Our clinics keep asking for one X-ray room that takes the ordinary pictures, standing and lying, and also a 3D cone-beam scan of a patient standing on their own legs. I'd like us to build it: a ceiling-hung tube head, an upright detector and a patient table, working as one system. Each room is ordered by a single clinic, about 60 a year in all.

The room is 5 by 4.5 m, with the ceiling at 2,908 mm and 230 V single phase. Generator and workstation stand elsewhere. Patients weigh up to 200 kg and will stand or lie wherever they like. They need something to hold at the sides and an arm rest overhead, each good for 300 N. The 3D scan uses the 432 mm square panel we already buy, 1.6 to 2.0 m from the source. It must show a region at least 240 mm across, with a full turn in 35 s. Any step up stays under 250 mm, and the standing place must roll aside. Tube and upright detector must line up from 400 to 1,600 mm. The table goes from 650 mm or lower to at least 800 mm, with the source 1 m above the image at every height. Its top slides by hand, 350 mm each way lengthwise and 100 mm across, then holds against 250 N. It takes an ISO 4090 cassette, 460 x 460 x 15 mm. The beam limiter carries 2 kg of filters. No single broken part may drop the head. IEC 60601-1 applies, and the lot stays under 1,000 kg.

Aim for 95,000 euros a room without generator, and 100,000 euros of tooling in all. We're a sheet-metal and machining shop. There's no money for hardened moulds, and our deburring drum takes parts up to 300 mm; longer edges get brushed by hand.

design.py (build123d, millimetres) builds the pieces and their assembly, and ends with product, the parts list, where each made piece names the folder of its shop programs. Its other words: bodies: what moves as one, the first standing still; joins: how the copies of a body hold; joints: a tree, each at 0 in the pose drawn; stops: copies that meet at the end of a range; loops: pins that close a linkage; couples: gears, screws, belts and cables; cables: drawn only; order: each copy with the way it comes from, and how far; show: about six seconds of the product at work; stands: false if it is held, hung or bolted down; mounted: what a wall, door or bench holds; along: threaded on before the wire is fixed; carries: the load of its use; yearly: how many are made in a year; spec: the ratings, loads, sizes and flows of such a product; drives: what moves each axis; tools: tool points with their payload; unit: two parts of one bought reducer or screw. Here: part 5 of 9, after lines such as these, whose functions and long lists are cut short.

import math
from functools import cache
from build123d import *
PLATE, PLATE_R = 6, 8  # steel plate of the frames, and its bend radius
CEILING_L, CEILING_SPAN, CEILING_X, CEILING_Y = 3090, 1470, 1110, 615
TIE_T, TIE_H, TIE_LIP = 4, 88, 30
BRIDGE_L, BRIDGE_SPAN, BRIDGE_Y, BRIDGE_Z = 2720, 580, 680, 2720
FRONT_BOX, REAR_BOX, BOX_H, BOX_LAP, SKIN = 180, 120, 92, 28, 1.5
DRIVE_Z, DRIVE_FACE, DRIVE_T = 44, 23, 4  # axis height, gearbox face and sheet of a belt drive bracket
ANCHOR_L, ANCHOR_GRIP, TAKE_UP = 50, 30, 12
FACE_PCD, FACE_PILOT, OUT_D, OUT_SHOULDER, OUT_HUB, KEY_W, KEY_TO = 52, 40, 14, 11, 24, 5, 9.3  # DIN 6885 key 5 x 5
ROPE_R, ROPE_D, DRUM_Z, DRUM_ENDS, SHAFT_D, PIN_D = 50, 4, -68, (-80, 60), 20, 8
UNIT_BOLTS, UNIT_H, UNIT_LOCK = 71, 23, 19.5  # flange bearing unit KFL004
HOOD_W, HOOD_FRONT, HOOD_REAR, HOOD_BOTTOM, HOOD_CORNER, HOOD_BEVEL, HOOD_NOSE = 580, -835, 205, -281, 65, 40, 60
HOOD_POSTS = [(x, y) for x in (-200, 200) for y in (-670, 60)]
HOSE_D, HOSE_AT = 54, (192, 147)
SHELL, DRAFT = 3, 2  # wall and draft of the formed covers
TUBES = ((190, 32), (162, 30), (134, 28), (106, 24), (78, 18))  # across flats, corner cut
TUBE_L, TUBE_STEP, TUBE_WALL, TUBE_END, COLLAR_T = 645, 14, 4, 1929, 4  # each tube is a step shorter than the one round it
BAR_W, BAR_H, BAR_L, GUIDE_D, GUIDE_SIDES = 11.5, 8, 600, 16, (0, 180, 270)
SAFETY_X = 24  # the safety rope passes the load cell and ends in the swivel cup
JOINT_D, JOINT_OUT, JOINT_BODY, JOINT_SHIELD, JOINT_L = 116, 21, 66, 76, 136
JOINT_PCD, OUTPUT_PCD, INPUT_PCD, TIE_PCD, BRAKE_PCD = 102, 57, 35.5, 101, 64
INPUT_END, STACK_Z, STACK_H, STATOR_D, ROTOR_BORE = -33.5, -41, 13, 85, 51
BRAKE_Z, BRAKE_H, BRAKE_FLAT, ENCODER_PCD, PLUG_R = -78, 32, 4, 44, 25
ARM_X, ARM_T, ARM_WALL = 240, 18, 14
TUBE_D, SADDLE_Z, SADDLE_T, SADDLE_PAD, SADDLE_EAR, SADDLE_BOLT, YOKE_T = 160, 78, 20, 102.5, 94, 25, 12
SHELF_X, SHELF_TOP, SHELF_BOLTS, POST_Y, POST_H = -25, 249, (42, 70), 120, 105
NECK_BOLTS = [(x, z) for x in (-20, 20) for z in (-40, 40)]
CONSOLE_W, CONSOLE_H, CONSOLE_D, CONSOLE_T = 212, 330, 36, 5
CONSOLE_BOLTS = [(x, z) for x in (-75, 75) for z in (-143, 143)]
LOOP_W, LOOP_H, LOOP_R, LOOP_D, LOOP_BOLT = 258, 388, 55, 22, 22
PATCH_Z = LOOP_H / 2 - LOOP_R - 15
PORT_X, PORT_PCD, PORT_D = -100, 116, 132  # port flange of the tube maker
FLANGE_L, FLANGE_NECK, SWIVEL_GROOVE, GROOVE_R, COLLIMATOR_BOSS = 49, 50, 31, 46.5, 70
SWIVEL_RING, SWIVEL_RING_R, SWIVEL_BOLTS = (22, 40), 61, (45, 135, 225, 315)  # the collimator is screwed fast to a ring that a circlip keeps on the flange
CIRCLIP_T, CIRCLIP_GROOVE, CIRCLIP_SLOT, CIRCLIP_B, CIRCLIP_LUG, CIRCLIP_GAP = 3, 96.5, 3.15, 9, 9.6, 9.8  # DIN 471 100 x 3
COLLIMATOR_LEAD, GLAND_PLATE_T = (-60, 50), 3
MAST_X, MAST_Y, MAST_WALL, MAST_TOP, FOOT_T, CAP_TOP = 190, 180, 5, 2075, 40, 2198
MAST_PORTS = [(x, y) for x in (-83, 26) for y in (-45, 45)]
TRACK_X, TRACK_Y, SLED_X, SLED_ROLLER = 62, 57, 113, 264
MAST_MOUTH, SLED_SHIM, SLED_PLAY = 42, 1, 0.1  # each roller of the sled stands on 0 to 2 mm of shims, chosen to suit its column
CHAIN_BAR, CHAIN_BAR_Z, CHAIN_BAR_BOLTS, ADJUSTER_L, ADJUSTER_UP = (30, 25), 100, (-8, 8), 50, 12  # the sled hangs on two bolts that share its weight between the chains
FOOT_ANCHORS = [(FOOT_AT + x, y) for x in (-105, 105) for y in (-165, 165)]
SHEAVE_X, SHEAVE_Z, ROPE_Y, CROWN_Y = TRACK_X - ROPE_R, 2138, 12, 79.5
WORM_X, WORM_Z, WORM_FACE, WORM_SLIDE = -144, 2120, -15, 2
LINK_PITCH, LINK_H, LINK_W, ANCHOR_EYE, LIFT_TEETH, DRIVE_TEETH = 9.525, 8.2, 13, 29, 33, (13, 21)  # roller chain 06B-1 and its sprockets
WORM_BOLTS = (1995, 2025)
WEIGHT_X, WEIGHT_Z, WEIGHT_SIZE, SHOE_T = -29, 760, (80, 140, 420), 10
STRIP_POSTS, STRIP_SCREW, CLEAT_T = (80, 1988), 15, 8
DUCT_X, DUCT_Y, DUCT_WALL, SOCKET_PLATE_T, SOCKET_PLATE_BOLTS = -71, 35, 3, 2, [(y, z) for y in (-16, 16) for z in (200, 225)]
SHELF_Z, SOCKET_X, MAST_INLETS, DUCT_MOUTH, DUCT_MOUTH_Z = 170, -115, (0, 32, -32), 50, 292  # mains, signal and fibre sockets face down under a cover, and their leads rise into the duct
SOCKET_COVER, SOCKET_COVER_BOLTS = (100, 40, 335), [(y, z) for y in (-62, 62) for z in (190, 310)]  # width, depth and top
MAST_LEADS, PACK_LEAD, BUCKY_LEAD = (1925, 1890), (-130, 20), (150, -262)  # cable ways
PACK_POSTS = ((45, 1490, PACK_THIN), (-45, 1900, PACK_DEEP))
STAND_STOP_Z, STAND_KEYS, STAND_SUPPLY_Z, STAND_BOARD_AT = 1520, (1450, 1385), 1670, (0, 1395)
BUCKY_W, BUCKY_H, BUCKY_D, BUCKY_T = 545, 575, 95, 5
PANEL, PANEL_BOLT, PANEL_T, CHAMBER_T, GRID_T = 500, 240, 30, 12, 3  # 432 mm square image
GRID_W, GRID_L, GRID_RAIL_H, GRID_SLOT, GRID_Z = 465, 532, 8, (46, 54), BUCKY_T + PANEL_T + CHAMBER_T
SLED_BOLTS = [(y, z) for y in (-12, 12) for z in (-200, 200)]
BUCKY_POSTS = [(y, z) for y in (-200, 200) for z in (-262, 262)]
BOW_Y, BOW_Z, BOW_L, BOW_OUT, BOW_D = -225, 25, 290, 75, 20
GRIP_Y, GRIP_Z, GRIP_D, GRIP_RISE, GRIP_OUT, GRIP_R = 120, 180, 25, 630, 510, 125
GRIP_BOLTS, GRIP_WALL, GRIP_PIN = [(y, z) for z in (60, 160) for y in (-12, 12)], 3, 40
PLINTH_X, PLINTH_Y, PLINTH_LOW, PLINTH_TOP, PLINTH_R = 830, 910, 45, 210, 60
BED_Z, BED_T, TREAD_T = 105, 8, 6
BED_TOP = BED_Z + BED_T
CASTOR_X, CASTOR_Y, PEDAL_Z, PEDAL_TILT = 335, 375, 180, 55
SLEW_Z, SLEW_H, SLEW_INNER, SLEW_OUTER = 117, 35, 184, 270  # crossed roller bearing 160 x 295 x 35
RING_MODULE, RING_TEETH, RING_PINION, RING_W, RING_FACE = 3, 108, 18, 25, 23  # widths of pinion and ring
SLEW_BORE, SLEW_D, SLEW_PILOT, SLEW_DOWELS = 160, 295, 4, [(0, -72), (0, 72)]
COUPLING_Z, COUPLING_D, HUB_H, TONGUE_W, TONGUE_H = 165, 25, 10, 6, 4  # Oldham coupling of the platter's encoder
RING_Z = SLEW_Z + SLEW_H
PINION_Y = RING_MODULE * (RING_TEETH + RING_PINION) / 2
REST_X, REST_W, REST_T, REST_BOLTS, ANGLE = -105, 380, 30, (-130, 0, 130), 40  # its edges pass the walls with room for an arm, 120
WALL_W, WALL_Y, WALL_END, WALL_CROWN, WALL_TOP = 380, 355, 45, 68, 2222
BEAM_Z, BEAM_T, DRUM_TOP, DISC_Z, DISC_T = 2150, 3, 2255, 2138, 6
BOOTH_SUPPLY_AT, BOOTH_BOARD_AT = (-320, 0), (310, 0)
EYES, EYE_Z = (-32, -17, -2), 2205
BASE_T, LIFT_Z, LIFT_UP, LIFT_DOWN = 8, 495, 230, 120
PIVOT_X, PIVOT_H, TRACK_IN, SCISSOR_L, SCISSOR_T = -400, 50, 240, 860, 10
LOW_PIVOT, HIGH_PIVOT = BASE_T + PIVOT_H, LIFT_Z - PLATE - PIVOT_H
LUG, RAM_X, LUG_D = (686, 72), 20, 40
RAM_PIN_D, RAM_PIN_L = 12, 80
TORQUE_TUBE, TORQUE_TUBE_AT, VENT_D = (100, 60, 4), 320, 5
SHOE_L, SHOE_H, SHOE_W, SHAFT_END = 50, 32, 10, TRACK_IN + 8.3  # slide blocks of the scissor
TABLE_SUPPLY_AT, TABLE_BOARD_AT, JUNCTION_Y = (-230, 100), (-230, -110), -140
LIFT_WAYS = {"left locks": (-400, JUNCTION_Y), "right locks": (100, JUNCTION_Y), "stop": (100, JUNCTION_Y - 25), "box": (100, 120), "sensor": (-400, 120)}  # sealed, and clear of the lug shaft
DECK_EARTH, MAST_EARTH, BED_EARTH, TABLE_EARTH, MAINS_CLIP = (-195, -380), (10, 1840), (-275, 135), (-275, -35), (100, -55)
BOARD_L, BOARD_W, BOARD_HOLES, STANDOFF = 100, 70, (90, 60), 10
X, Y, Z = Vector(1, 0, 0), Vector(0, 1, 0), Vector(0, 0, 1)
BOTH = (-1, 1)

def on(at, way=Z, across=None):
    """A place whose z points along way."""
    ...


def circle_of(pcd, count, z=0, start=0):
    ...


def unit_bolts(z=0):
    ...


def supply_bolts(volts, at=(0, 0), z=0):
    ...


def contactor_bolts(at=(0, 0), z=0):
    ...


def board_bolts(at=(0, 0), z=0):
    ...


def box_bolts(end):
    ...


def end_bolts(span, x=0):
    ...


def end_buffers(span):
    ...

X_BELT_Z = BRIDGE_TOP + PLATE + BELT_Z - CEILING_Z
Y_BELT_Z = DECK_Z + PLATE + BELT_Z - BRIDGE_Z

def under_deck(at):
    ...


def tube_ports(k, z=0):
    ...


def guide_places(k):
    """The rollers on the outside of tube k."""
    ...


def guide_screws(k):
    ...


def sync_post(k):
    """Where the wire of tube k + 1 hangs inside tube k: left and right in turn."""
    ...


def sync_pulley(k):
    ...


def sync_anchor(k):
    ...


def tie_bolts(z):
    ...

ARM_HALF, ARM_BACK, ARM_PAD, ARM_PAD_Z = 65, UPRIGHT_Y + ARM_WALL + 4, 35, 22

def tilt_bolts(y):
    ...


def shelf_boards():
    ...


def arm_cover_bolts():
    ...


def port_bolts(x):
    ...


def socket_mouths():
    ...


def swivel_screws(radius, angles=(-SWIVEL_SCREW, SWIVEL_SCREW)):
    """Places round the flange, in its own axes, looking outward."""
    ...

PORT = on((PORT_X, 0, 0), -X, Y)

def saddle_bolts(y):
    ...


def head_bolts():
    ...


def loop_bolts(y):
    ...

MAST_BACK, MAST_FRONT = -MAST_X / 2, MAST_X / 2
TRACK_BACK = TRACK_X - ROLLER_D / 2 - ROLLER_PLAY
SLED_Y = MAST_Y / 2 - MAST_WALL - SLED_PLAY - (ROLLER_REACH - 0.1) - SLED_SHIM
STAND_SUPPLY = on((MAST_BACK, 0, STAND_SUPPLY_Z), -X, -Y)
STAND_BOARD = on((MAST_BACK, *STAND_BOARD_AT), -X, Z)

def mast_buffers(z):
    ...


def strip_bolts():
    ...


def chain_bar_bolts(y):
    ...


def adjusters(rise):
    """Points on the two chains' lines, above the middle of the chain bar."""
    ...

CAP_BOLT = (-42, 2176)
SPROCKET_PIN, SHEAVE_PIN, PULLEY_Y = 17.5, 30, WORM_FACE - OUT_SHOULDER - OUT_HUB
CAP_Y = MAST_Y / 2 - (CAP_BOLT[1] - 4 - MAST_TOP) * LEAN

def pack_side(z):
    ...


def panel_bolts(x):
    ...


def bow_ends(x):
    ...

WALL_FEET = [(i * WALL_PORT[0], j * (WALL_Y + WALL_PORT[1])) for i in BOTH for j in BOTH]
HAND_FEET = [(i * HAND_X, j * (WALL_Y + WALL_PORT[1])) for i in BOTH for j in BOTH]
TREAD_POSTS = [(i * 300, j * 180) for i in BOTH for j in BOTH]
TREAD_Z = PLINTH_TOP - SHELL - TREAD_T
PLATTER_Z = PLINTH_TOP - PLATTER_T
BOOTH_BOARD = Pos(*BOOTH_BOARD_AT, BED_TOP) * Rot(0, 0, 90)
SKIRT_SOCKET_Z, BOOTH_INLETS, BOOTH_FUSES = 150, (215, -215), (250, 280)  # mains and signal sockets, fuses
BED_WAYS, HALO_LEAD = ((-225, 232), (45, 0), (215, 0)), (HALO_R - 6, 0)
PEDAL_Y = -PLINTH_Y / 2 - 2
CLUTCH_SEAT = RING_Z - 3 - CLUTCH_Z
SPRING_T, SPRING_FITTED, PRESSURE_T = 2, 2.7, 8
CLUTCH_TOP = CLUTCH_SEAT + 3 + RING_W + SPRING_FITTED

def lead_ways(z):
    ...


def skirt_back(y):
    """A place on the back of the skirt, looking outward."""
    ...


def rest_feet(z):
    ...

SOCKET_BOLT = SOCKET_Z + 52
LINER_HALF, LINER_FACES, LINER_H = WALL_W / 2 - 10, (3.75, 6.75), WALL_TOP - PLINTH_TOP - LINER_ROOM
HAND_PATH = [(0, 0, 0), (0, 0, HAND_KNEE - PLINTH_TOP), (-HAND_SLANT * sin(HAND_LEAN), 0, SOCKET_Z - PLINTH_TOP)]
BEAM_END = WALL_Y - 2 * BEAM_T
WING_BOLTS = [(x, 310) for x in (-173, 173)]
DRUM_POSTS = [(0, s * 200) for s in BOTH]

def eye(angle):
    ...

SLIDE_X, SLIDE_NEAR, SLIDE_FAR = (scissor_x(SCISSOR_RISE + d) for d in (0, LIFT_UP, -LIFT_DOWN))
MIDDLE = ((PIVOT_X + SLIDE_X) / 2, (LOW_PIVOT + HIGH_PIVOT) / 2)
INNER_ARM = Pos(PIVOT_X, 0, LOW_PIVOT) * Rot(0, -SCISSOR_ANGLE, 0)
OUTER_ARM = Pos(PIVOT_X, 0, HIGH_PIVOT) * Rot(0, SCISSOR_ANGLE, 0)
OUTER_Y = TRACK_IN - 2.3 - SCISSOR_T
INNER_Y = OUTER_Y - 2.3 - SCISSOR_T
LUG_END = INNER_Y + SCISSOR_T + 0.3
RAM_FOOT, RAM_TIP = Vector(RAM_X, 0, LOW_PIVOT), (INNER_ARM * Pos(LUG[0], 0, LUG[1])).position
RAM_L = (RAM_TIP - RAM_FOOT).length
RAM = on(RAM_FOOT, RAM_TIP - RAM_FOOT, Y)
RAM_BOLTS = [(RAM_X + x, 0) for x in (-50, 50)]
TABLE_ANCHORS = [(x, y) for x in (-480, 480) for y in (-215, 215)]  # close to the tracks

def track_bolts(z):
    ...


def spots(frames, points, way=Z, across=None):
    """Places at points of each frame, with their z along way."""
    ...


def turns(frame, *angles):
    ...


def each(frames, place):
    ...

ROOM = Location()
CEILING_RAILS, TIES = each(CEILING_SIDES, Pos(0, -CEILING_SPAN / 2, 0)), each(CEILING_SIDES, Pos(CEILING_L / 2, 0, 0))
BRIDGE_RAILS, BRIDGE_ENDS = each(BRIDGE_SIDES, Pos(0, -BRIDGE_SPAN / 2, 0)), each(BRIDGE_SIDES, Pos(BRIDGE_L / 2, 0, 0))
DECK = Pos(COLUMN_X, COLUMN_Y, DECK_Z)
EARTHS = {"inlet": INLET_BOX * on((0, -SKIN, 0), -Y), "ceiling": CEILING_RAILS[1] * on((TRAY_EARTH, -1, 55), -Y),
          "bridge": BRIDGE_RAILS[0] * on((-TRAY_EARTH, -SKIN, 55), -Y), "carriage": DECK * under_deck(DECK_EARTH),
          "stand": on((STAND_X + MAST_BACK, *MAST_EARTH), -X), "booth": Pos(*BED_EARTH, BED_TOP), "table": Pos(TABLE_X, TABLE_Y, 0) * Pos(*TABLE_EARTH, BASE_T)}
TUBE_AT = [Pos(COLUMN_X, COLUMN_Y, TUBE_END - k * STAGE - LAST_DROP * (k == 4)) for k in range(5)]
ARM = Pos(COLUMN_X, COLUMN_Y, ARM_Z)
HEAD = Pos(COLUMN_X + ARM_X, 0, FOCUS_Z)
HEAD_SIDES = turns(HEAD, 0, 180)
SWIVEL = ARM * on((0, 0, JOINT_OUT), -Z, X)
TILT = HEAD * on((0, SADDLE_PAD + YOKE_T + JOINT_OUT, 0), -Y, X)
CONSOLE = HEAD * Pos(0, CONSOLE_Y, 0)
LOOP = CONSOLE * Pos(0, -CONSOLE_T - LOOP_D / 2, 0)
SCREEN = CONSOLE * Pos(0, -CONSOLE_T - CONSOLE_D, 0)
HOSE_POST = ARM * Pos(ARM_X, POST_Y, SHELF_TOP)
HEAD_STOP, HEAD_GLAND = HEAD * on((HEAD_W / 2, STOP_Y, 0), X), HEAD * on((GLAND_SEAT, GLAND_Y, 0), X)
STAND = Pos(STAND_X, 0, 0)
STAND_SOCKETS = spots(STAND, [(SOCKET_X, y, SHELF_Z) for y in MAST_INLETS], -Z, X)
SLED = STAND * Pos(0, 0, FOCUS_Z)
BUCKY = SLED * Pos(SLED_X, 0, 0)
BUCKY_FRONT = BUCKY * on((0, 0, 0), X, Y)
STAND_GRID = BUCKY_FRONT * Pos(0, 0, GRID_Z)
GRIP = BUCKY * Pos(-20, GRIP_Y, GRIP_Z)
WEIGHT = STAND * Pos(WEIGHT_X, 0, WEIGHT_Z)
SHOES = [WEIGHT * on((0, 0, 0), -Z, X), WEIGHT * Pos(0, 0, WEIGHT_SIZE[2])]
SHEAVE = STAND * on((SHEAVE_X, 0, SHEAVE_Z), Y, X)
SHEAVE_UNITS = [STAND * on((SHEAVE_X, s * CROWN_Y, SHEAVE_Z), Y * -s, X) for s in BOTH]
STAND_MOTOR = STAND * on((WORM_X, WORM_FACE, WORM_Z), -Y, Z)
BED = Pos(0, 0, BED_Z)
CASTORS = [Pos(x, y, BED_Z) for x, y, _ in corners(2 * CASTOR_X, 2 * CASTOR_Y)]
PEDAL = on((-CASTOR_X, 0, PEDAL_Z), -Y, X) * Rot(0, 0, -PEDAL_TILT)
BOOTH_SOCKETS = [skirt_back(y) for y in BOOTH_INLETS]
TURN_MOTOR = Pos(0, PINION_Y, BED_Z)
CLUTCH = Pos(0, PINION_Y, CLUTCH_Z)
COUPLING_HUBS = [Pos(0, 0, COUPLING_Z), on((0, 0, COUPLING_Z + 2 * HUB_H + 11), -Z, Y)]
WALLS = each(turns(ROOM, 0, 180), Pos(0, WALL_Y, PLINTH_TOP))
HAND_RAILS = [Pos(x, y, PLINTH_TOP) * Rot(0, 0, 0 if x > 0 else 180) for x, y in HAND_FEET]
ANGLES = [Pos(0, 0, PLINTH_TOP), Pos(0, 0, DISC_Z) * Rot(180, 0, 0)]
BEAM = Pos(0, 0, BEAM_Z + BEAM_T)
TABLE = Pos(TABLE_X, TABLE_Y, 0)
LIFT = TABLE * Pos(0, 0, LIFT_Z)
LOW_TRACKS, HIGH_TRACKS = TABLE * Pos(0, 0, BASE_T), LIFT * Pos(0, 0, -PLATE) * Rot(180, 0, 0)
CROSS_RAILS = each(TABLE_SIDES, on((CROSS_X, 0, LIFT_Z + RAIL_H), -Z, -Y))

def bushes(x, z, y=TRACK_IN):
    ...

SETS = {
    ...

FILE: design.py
    "hood gland": ("Hose gland", "carriage", spots(DECK, [(*HOSE_AT, HOOD_BOTTOM)], -Z)),
    "hood gland nut": ("Gland nut", "carriage", spots(DECK, [(*HOSE_AT, HOOD_BOTTOM + SHELL)])),
    "hood screws": ("Button screw M5x12", "carriage", spots(DECK, [(x, y, HOOD_BOTTOM) for x, y in HOOD_POSTS], -Z)),
    "status light": ("Status light", "carriage", spots(TUBE_AT[0], [(0, -TUBES[0][0] / 2, 305)], -Y, X)),
    # Column
    "tube 2": ("Column tube 2", "tube 2", [TUBE_AT[1]]),
    "guide bars 2": ("Guide bar", "tube 2", each(turns(TUBE_AT[1], *GUIDE_SIDES), Pos(TUBES[1][0] / 2 - TUBE_WALL, 0, 1))),
    "guide rollers 2": ("Guide roller", "tube 2", [TUBE_AT[1] * at for at in guide_places(1)]),
    "roller screws 2": ("Sunk screw M4x8", "tube 2", [TUBE_AT[1] * at for at in guide_screws(1)]),
    "wire post 2": ("Wire post", "tube 2", [TUBE_AT[1] * sync_post(1)]),
    "wire pulley 2": ("Wire pulley", "tube 2", [TUBE_AT[1] * sync_pulley(1)]),
    "collar 1": ("Column collar 1", "carriage", [TUBE_AT[0]]),
    "collar screws 1": ("Button screw M6x16", "carriage", spots(TUBE_AT[0], tube_ports(0, -COLLAR_T), -Z)),
    "tube 3": ("Column tube 3", "tube 3", [TUBE_AT[2]]),
    "guide bars 3": ("Guide bar", "tube 3", each(turns(TUBE_AT[2], *GUIDE_SIDES), Pos(TUBES[2][0] / 2 - TUBE_WALL, 0, 1))),
    "guide rollers 3": ("Guide roller", "tube 3", [TUBE_AT[2] * at for at in guide_places(2)]),
    "roller screws 3": ("Sunk screw M4x8", "tube 3", [TUBE_AT[2] * at for at in guide_screws(2)]),
    "wire post 3": ("Wire post", "tube 3", [TUBE_AT[2] * sync_post(2)]),
    "wire pulley 3": ("Wire pulley", "tube 3", [TUBE_AT[2] * sync_pulley(2)]),
    "wire anchor 3": ("Wire anchor", "tube 3", [TUBE_AT[2] * sync_anchor(2)]),
    "collar 2": ("Column collar 2", "tube 2", [TUBE_AT[1]]),
    "collar screws 2": ("Button screw M6x16", "tube 2", spots(TUBE_AT[1], tube_ports(1, -COLLAR_T), -Z)),
    "tube 4": ("Column tube 4", "tube 4", [TUBE_AT[3]]),
    "guide bars 4": ("Guide bar", "tube 4", each(turns(TUBE_AT[3], *GUIDE_SIDES), Pos(TUBES[3][0] / 2 - TUBE_WALL, 0, 1))),
    "guide rollers 4": ("Guide roller", "tube 4", [TUBE_AT[3] * at for at in guide_places(3)]),
    "roller screws 4": ("Sunk screw M4x8", "tube 4", [TUBE_AT[3] * at for at in guide_screws(3)]),
    "wire pulley 4": ("Wire pulley", "tube 4", [TUBE_AT[3] * sync_pulley(3)]),
    "wire anchor 4": ("Wire anchor", "tube 4", [TUBE_AT[3] * sync_anchor(3)]),
    "collar 3": ("Column collar 3", "tube 3", [TUBE_AT[2]]),
    "collar screws 3": ("Button screw M6x16", "tube 3", spots(TUBE_AT[2], tube_ports(2, -COLLAR_T), -Z)),
    "tube 5": ("Column tube 5", "tube 5", [TUBE_AT[4]]),
    "guide rollers 5": ("Guide roller", "tube 5", [TUBE_AT[4] * at for at in guide_places(4)]),
    "roller screws 5": ("Sunk screw M4x8", "tube 5", [TUBE_AT[4] * at for at in guide_screws(4)]),
    "wire anchor 5": ("Wire anchor", "tube 5", [TUBE_AT[4] * sync_anchor(4)]),
    "collar 4": ("Column collar 4", "tube 4", [TUBE_AT[3]]),
    "collar screws 4": ("Button screw M6x16", "tube 4", spots(TUBE_AT[3], tube_ports(3, -COLLAR_T), -Z)),
    # Swivel
    "swivel cup": ("Joint cup", "tube 5", [SWIVEL]),
    "swivel socket": ("Joint socket", "tube 5", spots(SWIVEL, [(0, -PLUG_R, 8 - JOINT_L)])),
    "load cell": ("Load cell", "tube 5", [TUBE_AT[4]]),
    "safety rope end": ("Rope end", "tube 5", [TUBE_AT[4] * Pos(SAFETY_X, 0, 0)]),
    "safety rope nut": ("Thin nut M8", "tube 5", spots(TUBE_AT[4], [(SAFETY_X, 0, -8)], -Z, Y)),
    "swivel cup screws": ("Cap screw M6x20", "tube 5", spots(SWIVEL, tube_ports(4, 8 - JOINT_L))),
    "swivel housing": ("Joint housing", "tube 5", [SWIVEL]),
    "swivel stator": ("Stator", "tube 5", [SWIVEL]),
    "swivel reducer": ("Reducer housing", "tube 5", [SWIVEL]),
    "swivel output": ("Reducer output", "arm", [SWIVEL]),
    "swivel input": ("Reducer input", "swivel rotor", [SWIVEL]),
    "swivel shaft": ("Rotor shaft", "swivel rotor", [SWIVEL]),
    "swivel shaft screws": ("Cap screw M3x25", "swivel rotor", spots(SWIVEL, circle_of(INPUT_PCD, 6, STACK_Z - STACK_H - 0.5), -Z)),
    "swivel magnets": ("Rotor", "swivel rotor", [SWIVEL]),
    "swivel reducer screws": ("Cap screw M4x20", "tube 5", spots(SWIVEL, circle_of(JOINT_PCD, 12, 9))),
    "swivel bearing": ("Rotor bearing", "tube 5", spots(SWIVEL, [(0, 0, -JOINT_BODY - 6)])),
    "swivel bearing ring": ("Rotor bearing ring", "swivel rotor", spots(SWIVEL, [(0, 0, -JOINT_BODY - 6)])),
    "swivel shield": ("End shield", "tube 5", [SWIVEL]),
    "swivel brake": ("Brake", "tube 5", [SWIVEL]),
    "swivel brake disc": ("Brake disc", "swivel rotor", [SWIVEL]),
    "swivel brake screws": ("Cap screw M4x40", "tube 5", spots(SWIVEL, circle_of(BRAKE_PCD, 3, BRAKE_Z - BRAKE_H, 90), -Z)),
    "swivel encoder magnet": ("Encoder magnet", "swivel rotor", [SWIVEL]),
    "swivel encoder": ("Encoder", "tube 5", [SWIVEL]),
    "swivel encoder screws": ("Button screw M3x8", "tube 5", spots(SWIVEL, circle_of(ENCODER_PCD, 2, BRAKE_Z - BRAKE_H - 2), -Z)),
    "swivel ties": ("Cap screw M6x90", "tube 5", spots(turns(SWIVEL, 0, 90, 180, 270), tie_bolts(-JOINT_L)[:1], -Z, X)),
    # Arm and tilt
    "arm": ("Arm", "arm", [ARM]),
    "arm screws": ("Cap screw M4x25", "arm", spots(ARM, circle_of(OUTPUT_PCD, 12, -ARM_T), -Z)),
    "tilt housing": ("Joint housing", "arm", [TILT]),
    "tilt stator": ("Stator", "arm", [TILT]),
    "tilt reducer": ("Reducer housing", "arm", [TILT]),
    "tilt output": ("Reducer output", "head", [TILT]),
    "tilt input": ("Reducer input", "tilt rotor", [TILT]),
    "tilt shaft": ("Rotor shaft", "tilt rotor", [TILT]),
    "tilt shaft screws": ("Cap screw M3x25", "tilt rotor", spots(TILT, circle_of(INPUT_PCD, 6, STACK_Z - STACK_H - 0.5), -Z)),
    "tilt magnets": ("Rotor", "tilt rotor", [TILT]),
    "tilt reducer screws": ("Cap screw M4x20", "arm", spots(TILT, circle_of(JOINT_PCD, 12, 9))),
    "tilt bearing": ("Rotor bearing", "arm", spots(TILT, [(0, 0, -JOINT_BODY - 6)])),
    "tilt bearing ring": ("Rotor bearing ring", "tilt rotor", spots(TILT, [(0, 0, -JOINT_BODY - 6)])),
    "tilt shield": ("End shield", "arm", [TILT]),
    "tilt brake": ("Brake", "arm", [TILT]),
    "tilt brake disc": ("Brake disc", "tilt rotor", [TILT]),
    "tilt brake screws": ("Cap screw M4x40", "arm", spots(TILT, circle_of(BRAKE_PCD, 3, BRAKE_Z - BRAKE_H, 90), -Z)),
    "tilt encoder magnet": ("Encoder magnet", "tilt rotor", [TILT]),
    "tilt encoder": ("Encoder", "arm", [TILT]),
    "tilt encoder screws": ("Button screw M3x8", "arm", spots(TILT, circle_of(ENCODER_PCD, 2, BRAKE_Z - BRAKE_H - 2), -Z)),
    "tilt cup": ("Joint cup", "arm", [TILT]),
    "tilt socket": ("Joint socket", "arm", spots(TILT, [(0, -PLUG_R, 8 - JOINT_L)])),
    "tilt ties": ("Cap screw M6x100", "arm", spots(ARM, tilt_bolts(ARM_BACK), Y)),
    "arm shelf": ("Arm shelf", "arm", [ARM]),
    "head board standoffs": ("Standoff", "arm", spots(ARM * shelf_boards()[0], board_bolts())),
    "head board": ("Node board", "arm", spots(ARM * shelf_boards()[0], [(0, 0, STANDOFF)], Z, X)),
    "head board screws": ("Button screw M3x6", "arm", spots(ARM * shelf_boards()[0], board_bolts(z=STANDOFF + 1.6))),
    "tilt board standoffs": ("Standoff", "arm", spots(ARM * shelf_boards()[1], board_bolts())),
    "tilt board": ("Driver board", "arm", spots(ARM * shelf_boards()[1], [(0, 0, STANDOFF)], Z, X)),
    "tilt board screws": ("Button screw M3x6", "arm", spots(ARM * shelf_boards()[1], board_bolts(z=STANDOFF + 1.6))),
    "hose post": ("Hose post", "arm", [HOSE_POST]),
    "hose post screw": ("Button screw M8x16", "arm", spots(HOSE_POST, [(0, 0, -3)], -Z)),
    "shelf screws": ("Button screw M6x12", "arm", spots(ARM, [(ARM_X + 5, ARM_BACK + 3, z) for z in SHELF_BOLTS], Y)),
    "arm front cover": ("Arm front cover", "arm", [ARM]),
    "arm rear cover": ("Arm rear cover", "arm", [ARM]),
    "arm cover screws": ("Button screw M5x16", "arm", spots(ARM, arm_cover_bolts(), -Z)),
    "hose saddle": ("Hose saddle", "arm", [HOSE_POST * Pos(0, 0, POST_H)]),
    "saddle washer": ("Washer M8", "arm", spots(HOSE_POST, [(0, 0, POST_H + 8)], Z, X)),
    "hose saddle screw": ("Cap screw M8x25", "arm", spots(HOSE_POST, [(0, 0, POST_H + 9.6)], Z, X)),
    # Tube head
    "rear yoke": ("Rear yoke", "head", [HEAD_SIDES[0] * Pos(0, SADDLE_PAD, 0)]),
    "rear trunnions": ("Trunnion half", "head", [HEAD_SIDES[0] * Pos(0, 0, s * SADDLE_Z) for s in BOTH]),
    "rear trunnion screws": ("Sunk screw M6x25", "head", spots(HEAD_SIDES[0], saddle_bolts(SADDLE_PAD + YOKE_T), Y)),
    "yoke screws": ("Cap screw M4x20", "head", spots(TILT, circle_of(OUTPUT_PCD, 12, JOINT_OUT + YOKE_T))),
    "tube": ("X-ray tube", "head", [HEAD]),
    "front yoke": ("Front yoke", "head", [HEAD_SIDES[1] * Pos(0, SADDLE_PAD, 0)]),
    "yoke grommet": ("Grommet", "head", spots(HEAD, [(0, -SADDLE_PAD, 0)], Y)),
    "front trunnions": ("Trunnion half", "head", [HEAD_SIDES[1] * Pos(0, 0, s * SADDLE_Z) for s in BOTH]),
    "front trunnion screws": ("Sunk screw M6x25", "head", spots(HEAD_SIDES[1], saddle_bolts(SADDLE_PAD + YOKE_T), Y)),
    "clamp screws": ("Cap screw M6x100", "head", spots(HEAD, [(i * SADDLE_EAR, -44, j * SADDLE_Z) for i in BOTH for j in BOTH], -Y)),
    "clamp nuts": ("Nut M6", "head", spots(HEAD, [(i * SADDLE_EAR, 44 + GLAND_PLATE_T * (i > 0), j * SADDLE_Z) for i in BOTH for j in BOTH], Y)),
    "gland plate": ("Gland plate", "head", [HEAD]),
    "tube plugs": ("High-voltage plug", "head", [HEAD * on(at, X, Z * -s) for s, at in zip(BOTH, socket_mouths())]),
    "collimator flange": ("Collimator flange", "head", [HEAD * PORT]),
    "collimator stop": ("Cap screw M3x6", "head", spots(HEAD, [(PORT_X - SWIVEL_GROOVE, GROOVE_R, 0)], Y)),
    "flange screws": ("Cap screw M6x20", "head", spots(HEAD, port_bolts(PORT_X - 8), -X)),
    "port cover": ("Head port cover", "head", [HEAD]),
    "vent cover": ("Head vent cover", "head", [HEAD]),
    "head stop": ("Stop button", "head", [HEAD_STOP]),
    "head stop head": ("Stop head", "head", [HEAD_STOP]),
    "head stop nut": ("Stop nut", "head", spots(HEAD_STOP, [(0, 0, -SHELL)], -Z)),
    "head gland": ("Hose gland", "head", [HEAD_GLAND]),
    "head gland nut": ("Gland nut", "head", spots(HEAD_GLAND, [(0, 0, -GLAND_PLATE_T)], -Z)),
    "head cover screws": ("Button screw M4x16", "head", spots(HEAD, head_bolts(), -Y)),
    "swivel ring": ("Swivel ring", "collimator", [HEAD * PORT]),
    "swivel circlip": ("Circlip 100", "head", [HEAD * PORT * Pos(0, 0, SWIVEL_RING[1] + CIRCLIP_SLOT - CIRCLIP_T)]),
    "collimator": ("Collimator", "collimator", [HEAD]),
    "swivel ring screws": ("Sunk screw M6x16", "collimator", [HEAD * PORT * at for at in swivel_screws(COLLIMATOR_BOSS - 0.1, SWIVEL_BOLTS)]),
    "collimator knobs": ("Collimator knob", "collimator", spots(HEAD, [(-315, -95, s * 48) for s in BOTH], -Y)),
    "collimator screws": ("Drag screw", "collimator", [HEAD * PORT * at for at in swivel_screws(GROOVE_R + 20)]),
    "console neck": ("Console neck", "head", [CONSOLE * on((0, 0, 0), Y, X)]),
    "console plate": ("Console plate", "head", [CONSOLE]),
    "console grommet": ("Grommet", "head", spots(CONSOLE, [(0, -CONSOLE_T, 0)], -Y)),
    "loop handle": ("Loop handle", "head", [LOOP]),
    "loop screws": ("Button screw M5x16", "head", spots(CONSOLE, loop_bolts(0), Y)),
    "touch patches": ("Touch patch", "head", [LOOP * on((-LOOP_W / 2, 0, s * PATCH_Z), Z, X) for s in BOTH]),
    "console shell": ("Console shell", "head", [CONSOLE * Pos(0, -CONSOLE_T, 0)]),
    "console shell screws": ("Tapping screw 4.2x16", "head", spots(CONSOLE, [(x, 0, z) for x, z in CONSOLE_BOLTS], Y)),
    "neck screws": ("Cap screw M6x130", "head", spots(CONSOLE, [(x, -CONSOLE_T, z) for x, z in NECK_BOLTS], -Y)),
    "screen": ("Screen", "head", [SCREEN]),
    "screen picture": ("Screen glass", "head", [SCREEN]),
    # Ends of bridge and ceiling rails
    "bridge ends": ("Bridge end", "bridge", BRIDGE_ENDS),
    "bridge buffers": ("Buffer", "bridge", spots(BRIDGE_ENDS, end_buffers(BRIDGE_SPAN), -X)),
    "bridge end screws": ("Cap screw M6x20", "bridge", spots(BRIDGE_ENDS, end_bolts(BRIDGE_SPAN, 10), X)),
    "carriage belt screws": ("Button screw M8x35", "bridge", spots(BRIDGE_ENDS, [(10, 0, Y_BELT_Z)], X)),
    "carriage belt nuts": ("Nut M8", "bridge", spots(BRIDGE_ENDS, [(0, 0, Y_BELT_Z)], -X)),
    "carriage belt anchors": ("Belt anchor", "bridge", spots(BRIDGE_ENDS, [(-TAKE_UP, 0, Y_BELT_Z)], -X, Z)),
    "front box": ("Front box", "bridge", BRIDGE_ENDS[:1]),
    "rear box": ("Rear box", "bridge", BRIDGE_ENDS[1:]),
    "box screws": ("Button screw M5x8", "bridge", spots(BRIDGE_RAILS, [(x, -SKIN, v) for end in BOTH for x, _, v in box_bolts(end)], -Y)),
    "end ties": ("End tie", "room", TIES),
    "ceiling buffers": ("Buffer", "room", spots(TIES, end_buffers(CEILING_SPAN), -X)),
    "end tie screws": ("Button screw M6x16", "room", spots(TIES, end_bolts(CEILING_SPAN, TIE_T), X)),
    "bridge belt screws": ("Button screw M8x30", "room", spots(TIES, [(TIE_T, 0, X_BELT_Z)], X)),
    "bridge belt nuts": ("Nut M8", "room", spots(TIES, [(0, 0, X_BELT_Z)], -X)),
    "bridge belt anchors": ("Belt anchor", "room", spots(TIES, [(-TAKE_UP, 0, X_BELT_Z)], -X, Z)),
    # Detector stand
    "stand column": ("Stand column", "room", [STAND]),
    "stand foot": ("Stand foot", "room", [STAND]),
    "foot screws": ("Sunk screw M8x60", "room", spots(STAND, [(x, y, 0) for x, y in MAST_PORTS], -Z)),
    "low buffers": ("Buffer", "room", spots(STAND, mast_buffers(FOOT_T))),
    "stand grommet": ("Grommet", "room", spots(STAND, [(MAST_BACK, 0, z) for z in MAST_LEADS], -X)),
    "duct grommet": ("Large grommet", "room", spots(STAND, [(MAST_BACK, 0, DUCT_MOUTH_Z)], -X)),
    "socket plate": ("Socket plate", "room", [STAND]),
    "stand inlet": ("Inlet socket", "room", STAND_SOCKETS[:1]),
    "stand signal socket": ("Signal socket", "room", STAND_SOCKETS[1:2]),
    "stand data socket": ("Data socket", "room", STAND_SOCKETS[2:]),
    "stand inlet nut": ("Inlet nut", "room", spots(STAND_SOCKETS, [(0, 0, -SOCKET_PLATE_T)], -Z, X)),
    "socket plate screws": ("Button screw M4x6", "room", spots(STAND, [(MAST_BACK - SOCKET_PLATE_T, y, z) for y, z in SOCKET_PLATE_BOLTS], -X)),
    "socket cover": ("Socket cover", "room", [STAND]),
    "socket cover screws": ("Button screw M4x6", "room", spots(STAND, [(MAST_BACK - SKIN, y, z) for y, z in SOCKET_COVER_BOLTS], -X)),
    "sled": ("Sled", "detector", [SLED]),
    "chain bar": ("Chain bar", "detector", [SLED]),
    "chain bar screws": ("Button screw M6x16", "detector", [at for s in BOTH for at in spots(SLED, chain_bar_bolts(s * SLED_Y), Y * s)]),
    "chain adjusters": ("Chain adjuster", "detector", spots(SLED, adjusters(CHAIN_BAR[1] / 2 + ADJUSTER_UP), Z, X)),
    "adjuster lock nuts": ("Nut M8", "detector", spots(SLED, adjusters(CHAIN_BAR[1] / 2), Z, X)),
    "adjuster nuts": ("Nut M8", "detector", spots(SLED, adjusters(-CHAIN_BAR[1] / 2), -Z, X)),
    "sled shims": ("Roller shim", "detector", [at for k in BOTH for at in spots(SLED, [(TRACK_X, k * SLED_Y, s * SLED_ROLLER) for s in BOTH], Y * k)]),
    "front sled rollers": ("Track roller", "detector", spots(SLED, [(TRACK_X, -SLED_Y - SLED_SHIM, s * SLED_ROLLER) for s in BOTH], -Y)),
    "front sled nuts": ("Nut M12", "detector", spots(SLED, [(TRACK_X, PLATE - SLED_Y, s * SLED_ROLLER) for s in BOTH], Y)),
    "rear sled rollers": ("Track roller", "detector", spots(SLED, [(TRACK_X, SLED_Y + SLED_SHIM, s * SLED_ROLLER) for s in BOTH], Y)),
    "rear sled nuts": ("Nut M12", "detector", spots(SLED, [(TRACK_X, SLED_Y - PLATE, s * SLED_ROLLER) for s in BOTH], -Y)),
    "counterweight": ("Counterweight", "counterweight", [WEIGHT]),
    "weight shoes": ("Weight shoe", "counterweight", SHOES),
    "shoe washers": ("Shoe washer", "counterweight", spots(SHOES, [(0, s * 45, SHOE_T) for s in BOTH])),
    "shoe screws": ("Button screw M8x25", "counterweight", spots(SHOES, [(0, s * 45, SHOE_T + 2) for s in BOTH])),
    "chain anchors": ("Chain anchor", "counterweight", spots(STAND, [(SHEAVE_X - ROPE_R, s * ROPE_Y, WEIGHT_Z + WEIGHT_SIZE[2]) for s in BOTH])),
    "strip posts": ("Strip post", "room", spots(STAND, [(TRACK_BACK, 0, z) for z in STRIP_POSTS], X)),
    "strip cleats": ("Strip cleat", "room", spots(STAND, [(MAST_FRONT - 8 - CLEAT_T, 0, z) for z in STRIP_POSTS], X, Y)),
    "cleat screws": ("Sunk screw M5x60", "room", spots(STAND, [(MAST_FRONT - 8, 0, z) for z in STRIP_POSTS], X)),
    "stand strip": ("Stand strip", "room", [STAND]),
    "strip screws": ("Button screw M5x16", "room", spots(STAND, strip_bolts(), X)),
    "crown": ("Crown", "room", [STAND]),
    "high buffers": ("Buffer", "room", spots(STAND, mast_buffers(MAST_TOP), -Z)),
    "crown screws": ("Button screw M8x25", "room", spots(STAND, [(x, y, MAST_TOP + PLATE) for x, y in MAST_PORTS])),
    "sheave units": ("Bearing unit", "room", SHEAVE_UNITS),
    "sheave inserts": ("Bearing insert", "sheave", SHEAVE_UNITS),
    "sheave unit screws": ("Button screw M8x14", "room", spots(SHEAVE_UNITS, unit_bolts(8))),
    "lift sprocket": ("Lift sprocket", "sheave", [SHEAVE]),
    "large sprocket": ("Large sprocket", "sheave", [SHEAVE * Pos(0, 0, PULLEY_Y)]),
    "drive chain": ("Drive chain", "room", [STAND * on((SHEAVE_X, PULLEY_Y + LINK_W / 2, SHEAVE_Z), Y, (WORM_X - SHEAVE_X, 0, WORM_Z - SHEAVE_Z))]),
    "sheave shaft": ("Sheave shaft", "sheave", [SHEAVE]),
    "sheave pin": ("Dowel 8x40", "sheave", spots(SHEAVE, [(0, 20, SHEAVE_PIN)], -Y)),
    "pulley pin": ("Dowel 8x50", "sheave", spots(SHEAVE, [(0, 25, PULLEY_Y + SPROCKET_PIN)], -Y)),
    "sheave set screws": ("Set screw M4x5", "sheave", spots(SHEAVE_UNITS, [(0, SHAFT_D / 2 + 4.98, UNIT_LOCK)], Y)),
    "worm bracket": ("Worm bracket", "room", [STAND]),
    "stand motor": ("Worm gearmotor", "room", [STAND_MOTOR]),
    "stand motor shaft": ("Worm gearmotor shaft", "stand pulley", [STAND_MOTOR]),
    "stand motor screws": ("Button screw M5x12", "room", spots(STAND_MOTOR, circle_of(FACE_PCD, 4, 4, 45))),
    "small sprocket": ("Small sprocket", "stand pulley", spots(STAND_MOTOR, [(0, 0, OUT_SHOULDER)], Z, X)),
    "stand washer": ("Shaft washer", "stand pulley", spots(STAND_MOTOR, [(0, 0, OUT_SHOULDER + OUT_HUB)])),
    "stand end screw": ("Button screw M5x12", "stand pulley", spots(STAND_MOTOR, [(0, 0, OUT_SHOULDER + OUT_HUB + 2)])),
    "worm bracket screws": ("Button screw M6x12", "room", spots(STAND, [(MAST_BACK - DRIVE_T, -45, z) for z in WORM_BOLTS], -X)),
    "stand earth stud": ("Earth stud", "room", [EARTHS["stand"]]),
    "stand supply": ("Drive supply", "room", [STAND * STAND_SUPPLY]),
    "stand supply screws": ("Button screw M4x6", "room", spots(STAND * STAND_SUPPLY, supply_bolts(48, z=2))),
    "stand board standoffs": ("Standoff", "room", spots(STAND * STAND_BOARD, board_bolts())),
    "stand board": ("Node board", "room", spots(STAND * STAND_BOARD, [(0, 0, STANDOFF)], Z, X)),
    "stand board screws": ("Button screw M3x6", "room", spots(STAND * STAND_BOARD, board_bolts(z=STANDOFF + 1.6))),
    "stand cap": ("Stand cap", "room", [STAND]),
    "stand cap screws": ("Button screw M4x10", "room", [STAND * on((CAP_BOLT[0], s * CAP_Y, CAP_BOLT[1]), Y * s) for s in BOTH]),
    "short pack post": ("Short spacing bolt", "room", spots(STAND, [(MAST_BACK, *PACK_POSTS[0][:2])], -X)),
    "long pack post": ("Long spacing bolt", "room", spots(STAND, [(MAST_BACK, *PACK_POSTS[1][:2])], -X)),
    "stand pack": ("Stand pack", "room", [STAND]),
    "stand stop": ("Stop button", "room", [STAND * pack_side(STAND_STOP_Z)]),
    "stand stop head": ("Stop head", "room", [STAND * pack_side(STAND_STOP_Z)]),
    "stand stop nut": ("Stop nut", "room", spots(STAND * pack_side(STAND_STOP_Z), [(0, 0, -SHELL)], -Z)),
    "stand keys": ("Key", "room", [STAND * pack_side(z) for z in STAND_KEYS]),
    "stand key nuts": ("Key nut", "room", spots([STAND * pack_side(z) for z in STAND_KEYS], [(0, 0, -SHELL)], -Z)),
    "pack screws": ("Button screw M5x12", "room", spots(STAND, [(MAST_BACK - depth, y, z) for y, z, depth in PACK_POSTS], -X)),
    "bucky plate": ("Bucky plate", "detector", [BUCKY]),

    "bucky grommet": ("Grommet", "detector", spots(BUCKY, [(0, *BUCKY_LEAD)], -X)),
    "bow handle": ("Bow handle", "detector", [BUCKY * Pos(0, BOW_Y, BOW_Z)]),
    "grip socket": ("Grip socket", "detector", [GRIP]),
    "handle screws": ("Sunk screw M6x16", "detector", spots(BUCKY, bow_ends(BUCKY_T) + [(BUCKY_T, GRIP_Y + y, z) for y, z in GRIP_BOLTS], X)),
    "overhead grip": ("Overhead grip", "detector", [GRIP]),
    "grip screw": ("Cap screw M6x40", "detector", spots(GRIP, [(0, 20, GRIP_PIN)], Y)),
    "grip plug": ("Tube plug", "detector", spots(GRIP, [(0, 60, GRIP_RISE - 2 * GRIP_R)], -Y)),
    "sled screws": ("Sunk screw M6x12", "detector", spots(BUCKY, [(BUCKY_T, y, z) for y, z in SLED_BOLTS], X)),
    "dynamic panel": ("Dynamic panel", "detector", [BUCKY_FRONT * Pos(0, 0, BUCKY_T)]),
    "stand chamber": ("Ion chamber", "detector", [BUCKY_FRONT * Pos(0, 0, BUCKY_T + PANEL_T)]),
    "stand grid rails": ("Grid rail", "detector", turns(STAND_GRID, 0, 180)),
    "stand grid": ("Grid", "stand grid", [STAND_GRID]),
    "panel screws": ("Cap screw M5x55", "detector", spots(BUCKY, panel_bolts(GRID_Z + GRID_RAIL_H), X)),
    "bucky cover": ("Bucky cover", "detector", [BUCKY_FRONT]),
    "bucky posts": ("Bucky post", "detector", spots(BUCKY_FRONT, [(y, z, BUCKY_T) for y, z in BUCKY_POSTS])),
    "bucky face": ("Bucky face", "detector", [BUCKY_FRONT * Pos(0, 0, BUCKY_D)]),
    "chin rests": ("Chin rest", "detector", each(turns(BUCKY_FRONT, 0, 180), Pos(0, 263, BUCKY_D))),
    "grid pull": ("Grid pull", "stand grid", [STAND_GRID]),
    "bucky cover screws": ("Button screw M5x16", "detector", spots(BUCKY, [(0, y, z) for y, z in BUCKY_POSTS], -X)),
    "stand anchors": ("Long floor anchor", "room", spots(STAND, [(x, y, FOOT_T) for x, y in FOOT_ANCHORS])),
    # Booth
    "booth bed": ("Booth bed", "room", [BED]),
    "bed grommets": ("Grommet", "room", spots(BED, [(x, y, BED_T) for x, y in BED_WAYS])),
    "castors": ("Castor", "room", CASTORS[:2]),
    "castor cams": ("Castor cam", "pedal", [PEDAL * Pos(0, 0, s * CASTOR_Y) for s in (1, -1)]),
    "front castors": ("Castor", "room", CASTORS[2:]),
    "castor nuts": ("Inlet nut", "room", each(CASTORS, Pos(0, 0, BED_T))),
    "turntable motor": ("Worm gearmotor", "room", [TURN_MOTOR]),
    "turntable motor shaft": ("Worm gearmotor shaft", "clutch", [TURN_MOTOR]),
    "turntable motor screws": ("Button screw M5x16", "room", spots(TURN_MOTOR, circle_of(FACE_PCD, 4, 8, 45))),
    "slew spacer": ("Slew spacer", "room", [Pos(0, 0, BED_TOP)]),
    "slew dowels": ("Dowel 8x16", "room", spots(BED, [(x, y, 0) for x, y in SLEW_DOWELS])),
    "slew inner": ("Slewing inner ring", "room", [Pos(0, 0, SLEW_Z)]),
    "slew outer": ("Slewing outer ring", "platter", [Pos(0, 0, SLEW_Z)]),
    "slew screws": ("Cap screw M10x35", "room", spots(ROOM, circle_of(SLEW_INNER, 6, SLEW_Z + SLEW_H - 12))),
    "platter encoder": ("Platter encoder", "room", [Pos(0, 0, BED_TOP)]),
    "encoder shaft": ("Platter encoder shaft", "platter", [Pos(0, 0, BED_TOP)]),
    "platter encoder screws": ("Button screw M4x16", "room", spots(BED, circle_of(42, 3), -Z)),
    "low hub": ("Coupling hub", "platter", COUPLING_HUBS[:1]),
    "low hub screw": ("Set screw M4x5", "platter", spots(COUPLING_HUBS[0], [(0, 9.99, HUB_H / 2)], Y)),
    "coupling disc": ("Coupling disc", "platter", [Pos(0, 0, COUPLING_Z + HUB_H)]),
    "gear ring": ("Gear ring", "platter", [Pos(0, 0, RING_Z)]),
    "clutch hub": ("Clutch hub", "clutch", [CLUTCH]),
    "clutch sleeve": ("Clutch sleeve", "clutch", [CLUTCH * Pos(0, 0, CLUTCH_SEAT)]),
    "ring pinion": ("Ring pinion", "clutch", [Pos(0, PINION_Y, RING_Z)]),
    "clutch spring": ("Clutch spring", "clutch", [Pos(0, PINION_Y, RING_Z + RING_W)]),
    "pressure plate": ("Pressure plate", "clutch", [CLUTCH * Pos(0, 0, CLUTCH_TOP)]),
    "clutch screw": ("Cap screw M5x60", "clutch", spots(CLUTCH, [(0, 0, CLUTCH_TOP + PRESSURE_T)])),
    "booth earth stud": ("Earth stud", "room", [EARTHS["booth"]]),
    "booth supply": ("Drive supply", "room", [Pos(*BOOTH_SUPPLY_AT, BED_TOP)]),
    "booth supply screws": ("Button screw M4x6", "room", spots(Pos(*BOOTH_SUPPLY_AT, BED_TOP), supply_bolts(48, z=2))),
    "booth board standoffs": ("Standoff", "room", spots(BOOTH_BOARD, board_bolts())),
    "booth board": ("Node board", "room", spots(BOOTH_BOARD, [(0, 0, STANDOFF)], Z, X)),
    "booth board screws": ("Button screw M3x6", "room", spots(BOOTH_BOARD, board_bolts(z=STANDOFF + 1.6))),
    "booth inlet": ("Inlet socket", "room", BOOTH_SOCKETS[:1]),
    "booth signal socket": ("Signal socket", "room", BOOTH_SOCKETS[1:]),
    "fuse holders": ("Fuse holder", "room", [skirt_back(y) for y in BOOTH_FUSES]),
    "fuse nuts": ("Fuse nut", "room", spots([skirt_back(y) for y in BOOTH_FUSES], [(0, 0, -SHELL)], -Z)),
    "booth inlet nut": ("Inlet nut", "room", spots(BOOTH_SOCKETS, [(0, 0, -SHELL)], -Z)),
    "tread props": ("Tread prop", "room", spots(ROOM, [(x, y, BED_TOP) for x, y in TREAD_POSTS])),
    "tread prop screws": ("Button screw M8x20", "room", spots(BED, [(x, y, 0) for x, y in TREAD_POSTS], -Z)),
    "tread posts": ("Tread post", "room", spots(ROOM, [(x, y, BED_TOP) for x, y in WALL_FEET + HAND_FEET])),
    "tread plate": ("Tread plate", "room", [Pos(0, 0, TREAD_Z)]),
    "tread grommets": ("Long grommet", "room", spots(ROOM, lead_ways(TREAD_Z), -Z)),
    "rim seal": ("Rim seal", "room", [Pos(0, 0, TREAD_Z)]),
    "plinth skirt": ("Plinth skirt", "room", [Pos(0, 0, PLINTH_LOW)]),
    "skirt washers": ("Thick washer M8", "room", spots(ROOM, [(x, y, PLINTH_TOP - SHELL) for x, y in WALL_FEET + HAND_FEET])),
    "low light ring": ("Light ring", "room", [Pos(0, 0, TREAD_Z + TREAD_T)]),
    "brake rod": ("Brake rod", "pedal", [PEDAL]),
    "pedal": ("Pedal", "pedal", [PEDAL * Pos(0, 0, -PEDAL_Y)]),
    "pedal screw": ("Button screw M5x16", "pedal", spots(PEDAL, [(0, 0, 28 - PEDAL_Y)])),
    "platter": ("Platter", "platter", [Pos(0, 0, PLATTER_Z)]),
    "platter pin": ("Dowel 10x24", "platter", [Pos(0, 0, PLINTH_TOP - 24)]),
    "high hub": ("Coupling hub", "platter", COUPLING_HUBS[1:]),
    "high hub screw": ("Set screw M4x5", "platter", spots(COUPLING_HUBS[1], [(0, 10, HUB_H / 2)], Y)),
    "platter screws": ("Sunk screw M8x70", "platter", spots(ROOM, circle_of(SLEW_OUTER, 6, PLINTH_TOP))),
    "mat": ("Mat", "platter", [Pos(0, 0, PLINTH_TOP)]),
    "low angle": ("Rest angle", "platter", ANGLES[:1]),
    "low angle screws": ("Button screw M6x16", "platter", spots(ANGLES[0], rest_feet(5))),
    "back rest": ("Back rest", "platter", [Pos(REST_X, 0, PLINTH_TOP)]),
    "low rest screws": ("Button screw M5x35", "platter", spots(ANGLES[0], [(REST_X, y, 26) for y in REST_BOLTS], X)),
    "top disc": ("Top disc", "platter", [Pos(0, 0, DISC_Z)]),
    "high angle": ("Rest angle", "platter", ANGLES[1:]),
    "high angle screws": ("Button screw M6x12", "platter", spots(ANGLES[1], rest_feet(5))),
    "top pivot": ("Top pivot", "platter", [Pos(0, 0, DISC_Z + DISC_T)]),
    "top pivot screws": ("Button screw M5x12", "platter", spots(ROOM, circle_of(36, 3, DISC_Z), -Z)),
    "high rest screws": ("Button screw M5x35", "platter", spots(ANGLES[1], [(REST_X, y, 26) for y in REST_BOLTS], X)),
    "walls": ("Booth wall", "room", WALLS),
    "wall screws": ("Cap screw M8x130", "room", spots(BED, [(x, y, 0) for x, y in WALL_FEET], -Z)),
    "lamp strips": ("Lamp strip", "room", WALLS),
    "wall liners": ("Wall liner", "room", WALLS),
    "liner tapes": ("Liner tape", "room", each(WALLS, Pos(0, 0, LINER_H))),
    "hand rail 1": ("Hand rail", "room", [HAND_RAILS[0]]),
    "rail foot 1": ("Rail foot", "room", [HAND_RAILS[0]]),
    "rail elbow 1": ("Rail elbow", "room", [HAND_RAILS[0] * Pos(HAND_PATH[-1])]),
    "hand rail 2": ("Hand rail", "room", [HAND_RAILS[1]]),
    "rail foot 2": ("Rail foot", "room", [HAND_RAILS[1]]),
    "rail elbow 2": ("Rail elbow", "room", [HAND_RAILS[1] * Pos(HAND_PATH[-1])]),
    "hand rail 3": ("Hand rail", "room", [HAND_RAILS[2]]),
    "rail foot 3": ("Rail foot", "room", [HAND_RAILS[2]]),
    "rail elbow 3": ("Rail elbow", "room", [HAND_RAILS[2] * Pos(HAND_PATH[-1])]),
    "hand rail 4": ("Hand rail", "room", [HAND_RAILS[3]]),
    "rail foot 4": ("Rail foot", "room", [HAND_RAILS[3]]),
    "rail elbow 4": ("Rail elbow", "room", [HAND_RAILS[3] * Pos(HAND_PATH[-1])]),
    "hand rail screws": ("Cap screw M8x130", "room", spots(BED, [(x, y, 0) for x, y in HAND_FEET], -Z)),
    "elbow screws": ("Cap screw M5x16", "room", [on((math.copysign(WALL_W / 2 + 6, x), y, SOCKET_BOLT), X * math.copysign(1, x)) for x, y in HAND_FEET]),
    "head beam": ("Head beam", "room", [Pos(0, 0, BEAM_Z)]),
    "drum posts": ("Drum post", "room", spots(BEAM, [(x, y, 0) for x, y in DRUM_POSTS])),
    "drum post screws": ("Button screw M5x12", "room", spots(BEAM, [(x, y, -BEAM_T) for x, y in DRUM_POSTS], -Z)),
    "pivot plate": ("Pivot plate", "room", [BEAM]),
    "pivot plate screws": ("Button screw M6x10", "room", spots(BEAM, [(s * 60, 0, -BEAM_T) for s in BOTH], -Z)),
    "beam grommet": ("Small grommet", "room", spots(ROOM, [(0, BEAM_END, EYE_Z)], -Y)),
    "high light ring": ("Light ring", "room", [Pos(0, 0, BEAM_Z - 3)]),
    "head wings": ("Head wing", "room", turns(BEAM, 0, 180)),
    "wing screws": ("Tapping screw 4.2x13", "room", spots(turns(BEAM, 0, 180), [(x, y, -BEAM_T) for x, y in WING_BOLTS], -Z)),
    "beam screws": ("Button screw M8x20", "room", spots(ROOM, [(x, y, WALL_TOP + BEAM_T) for x, y in WALL_FEET])),
    "pivot units": ("Bearing unit", "room", [BEAM * Pos(0, 0, PLATE)]),
    "pivot inserts": ("Bearing insert", "platter", [BEAM * Pos(0, 0, PLATE)]),
    "pivot unit screws": ("Button screw M8x14", "room", spots([BEAM * Pos(0, 0, PLATE)], unit_bolts(8))),
    "pivot set screws": ("Set screw M4x5", "platter", spots([BEAM * Pos(0, 0, PLATE)], [(0, SHAFT_D / 2 + 4.98, UNIT_LOCK)], Y)),
    "head drum": ("Head drum", "room", [BEAM]),
    "eyes": ("Eye", "room", [BEAM * eye(a) for a in EYES]),
    "eye nuts": ("Key nut", "room", spots([BEAM * eye(a) for a in EYES], [(0, 0, -SHELL - 0.3)], -Z)),
    "head drum screws": ("Button screw M5x12", "room", spots(ROOM, [(x, y, DRUM_TOP) for x, y in DRUM_POSTS])),
    # Table
    "table base": ("Table base", "room", [TABLE]),
    "table earth stud": ("Earth stud", "room", [EARTHS["table"]]),
    "mains clamp": ("Cable clamp", "room", [TABLE * Pos(*MAINS_CLIP, BASE_T)]),
    "mains clamp screw": ("Button screw M5x20", "room", spots(TABLE, [(MAINS_CLIP[0], MAINS_CLIP[1] - 13, BASE_T + 15)])),
    "table supply": ("Drive supply", "room", [TABLE * Pos(*TABLE_SUPPLY_AT, BASE_T) * Rot(0, 0, 180)]),
    "table supply screws": ("Button screw M4x6", "room", spots(TABLE * Pos(*TABLE_SUPPLY_AT, BASE_T) * Rot(0, 0, 180), supply_bolts(48, z=2))),
    "table board standoffs": ("Standoff", "room", spots(TABLE * Pos(*TABLE_BOARD_AT, BASE_T), board_bolts())),
    "table board": ("Node board", "room", spots(TABLE * Pos(*TABLE_BOARD_AT, BASE_T), [(0, 0, STANDOFF)], Z, X)),
    "table board screws": ("Button screw M3x6", "room", spots(TABLE * Pos(*TABLE_BOARD_AT, BASE_T), board_bolts(z=STANDOFF + 1.6))),
    "table anchors": ("Floor anchor", "room", spots(TABLE, [(x, y, BASE_T) for x, y in TABLE_ANCHORS])),
    "ram clevis": ("Ram clevis", "room", [TABLE * Pos(RAM_X, 0, BASE_T)]),
    "clevis screws": ("Button screw M8x14", "room", spots(TABLE, [(x, y, BASE_T + PLATE) for x, y in RAM_BOLTS])),
    "middle shaft": ("Middle shaft", "inner arms", spots(TABLE, [(MIDDLE[0], 0, MIDDLE[1])], Y)),
    "front inner arm": ("Inner arm", "inner arms", [TABLE * INNER_ARM * Pos(0, -INNER_Y - SCISSOR_T / 2, 0)]),
    "torque tube": ("Torque tube", "inner arms", spots(TABLE * INNER_ARM, [(TORQUE_TUBE_AT, 0, 0)], Y, X)),
    "rear inner arm": ("Inner arm", "inner arms", [TABLE * INNER_ARM * Pos(0, INNER_Y + SCISSOR_T / 2, 0)]),
    "inner shafts": ("Scissor shaft", "inner arms", spots(TABLE * INNER_ARM, [(x, 0, 0) for x in (0, SCISSOR_L)], Y)),
    "middle bushes": ("Bush", "outer arms", bushes(*MIDDLE, OUTER_Y)),
    "front outer arm": ("Outer arm", "outer arms", [TABLE * OUTER_ARM * Pos(0, -OUTER_Y - SCISSOR_T / 2, 0)]),
    "rear outer arm": ("Outer arm", "outer arms", [TABLE * OUTER_ARM * Pos(0, OUTER_Y + SCISSOR_T / 2, 0)]),
    "outer shafts": ("Scissor shaft", "outer arms", spots(TABLE * OUTER_ARM, [(x, 0, 0) for x in (0, SCISSOR_L)], Y)),
    "arm spacers": ("Shaft spacer", "inner arms", bushes(PIVOT_X, LOW_PIVOT, INNER_Y + SCISSOR_T + 0.3) + bushes(SLIDE_X, HIGH_PIVOT, INNER_Y + SCISSOR_T + 0.3)),
    "low pivot bushes": ("Bush", "room", bushes(PIVOT_X, LOW_PIVOT)),
    "high pivot bushes": ("Bush", "lift", bushes(PIVOT_X, HIGH_PIVOT)),
    "low blocks": ("Slide block", "low blocks", bushes(SLIDE_X, LOW_PIVOT, TRACK_IN - 2)),
    "low block washers": ("Shoe washer", "outer arms", bushes(SLIDE_X, LOW_PIVOT, SHAFT_END)),
    "low block screws": ("Button screw M8x16", "outer arms", bushes(SLIDE_X, LOW_PIVOT, SHAFT_END + 2)),
    "high blocks": ("Slide block", "high blocks", bushes(SLIDE_X, HIGH_PIVOT, TRACK_IN - 2)),
    "high block washers": ("Shoe washer", "inner arms", bushes(SLIDE_X, HIGH_PIVOT, SHAFT_END)),
    "high block screws": ("Button screw M8x16", "inner arms", bushes(SLIDE_X, HIGH_PIVOT, SHAFT_END + 2)),
    "low front track": ("Front track", "room", [LOW_TRACKS]),
    "low rear track": ("Rear track", "room", [LOW_TRACKS]),
    "high front track": ("Rear track", "lift", [HIGH_TRACKS]),
    "high rear track": ("Front track", "lift", [HIGH_TRACKS]),
    "low track screws": ("Button screw M6x12", "room", spots(LOW_TRACKS, track_bolts(PLATE))),
    "ram case": ("Lift actuator", "ram case", [TABLE * RAM]),
    "ram rod": ("Lift actuator rod", "ram rod", [TABLE * RAM * Pos(0, 0, RAM_L)]),
    "lug shaft": ("Lug shaft", "inner arms", spots(TABLE, [RAM_TIP], Y)),
    "ram pin": ("Ram pin", "room", spots(TABLE, [(RAM_X, -RAM_PIN_L / 2, LOW_PIVOT)], -Y)),
    "ram pin washer": ("Washer M10", "room", spots(TABLE, [(RAM_X, RAM_PIN_L / 2, LOW_PIVOT)], Y)),
    "ram pin nut": ("Lock nut M10", "room", spots(TABLE, [(RAM_X, RAM_PIN_L / 2 + 2, LOW_PIVOT)], Y)),
    "lug washers": ("Lug washer", "inner arms", bushes(RAM_TIP.X, RAM_TIP.Z, LUG_END)),
    "lug screws": ("Button screw M8x20", "inner arms", bushes(RAM_TIP.X, RAM_TIP.Z, LUG_END + 4)),
    "lift deck": ("Lift deck", "lift", [LIFT]),
    "lift grommets": ("Sealing grommet", "lift", spots(LIFT, [(x, y, 0) for x, y in LIFT_WAYS.values()])),
    "junction box": ("Junction box", "lift", [LIFT * Pos(0, 0, -PLATE) * under_deck((0, JUNCTION_Y))]),
    "junction box screws": ("Button screw M4x10", "lift", spots(LIFT * Pos(0, 0, -PLATE) * under_deck((0, JUNCTION_Y)), contactor_bolts(z=4))),
    "high track screws": ("Button screw M6x12", "lift", spots(HIGH_TRACKS, track_bolts(PLATE))),
    "cross rails": ("Cross rail", "lift", CROSS_RAILS),
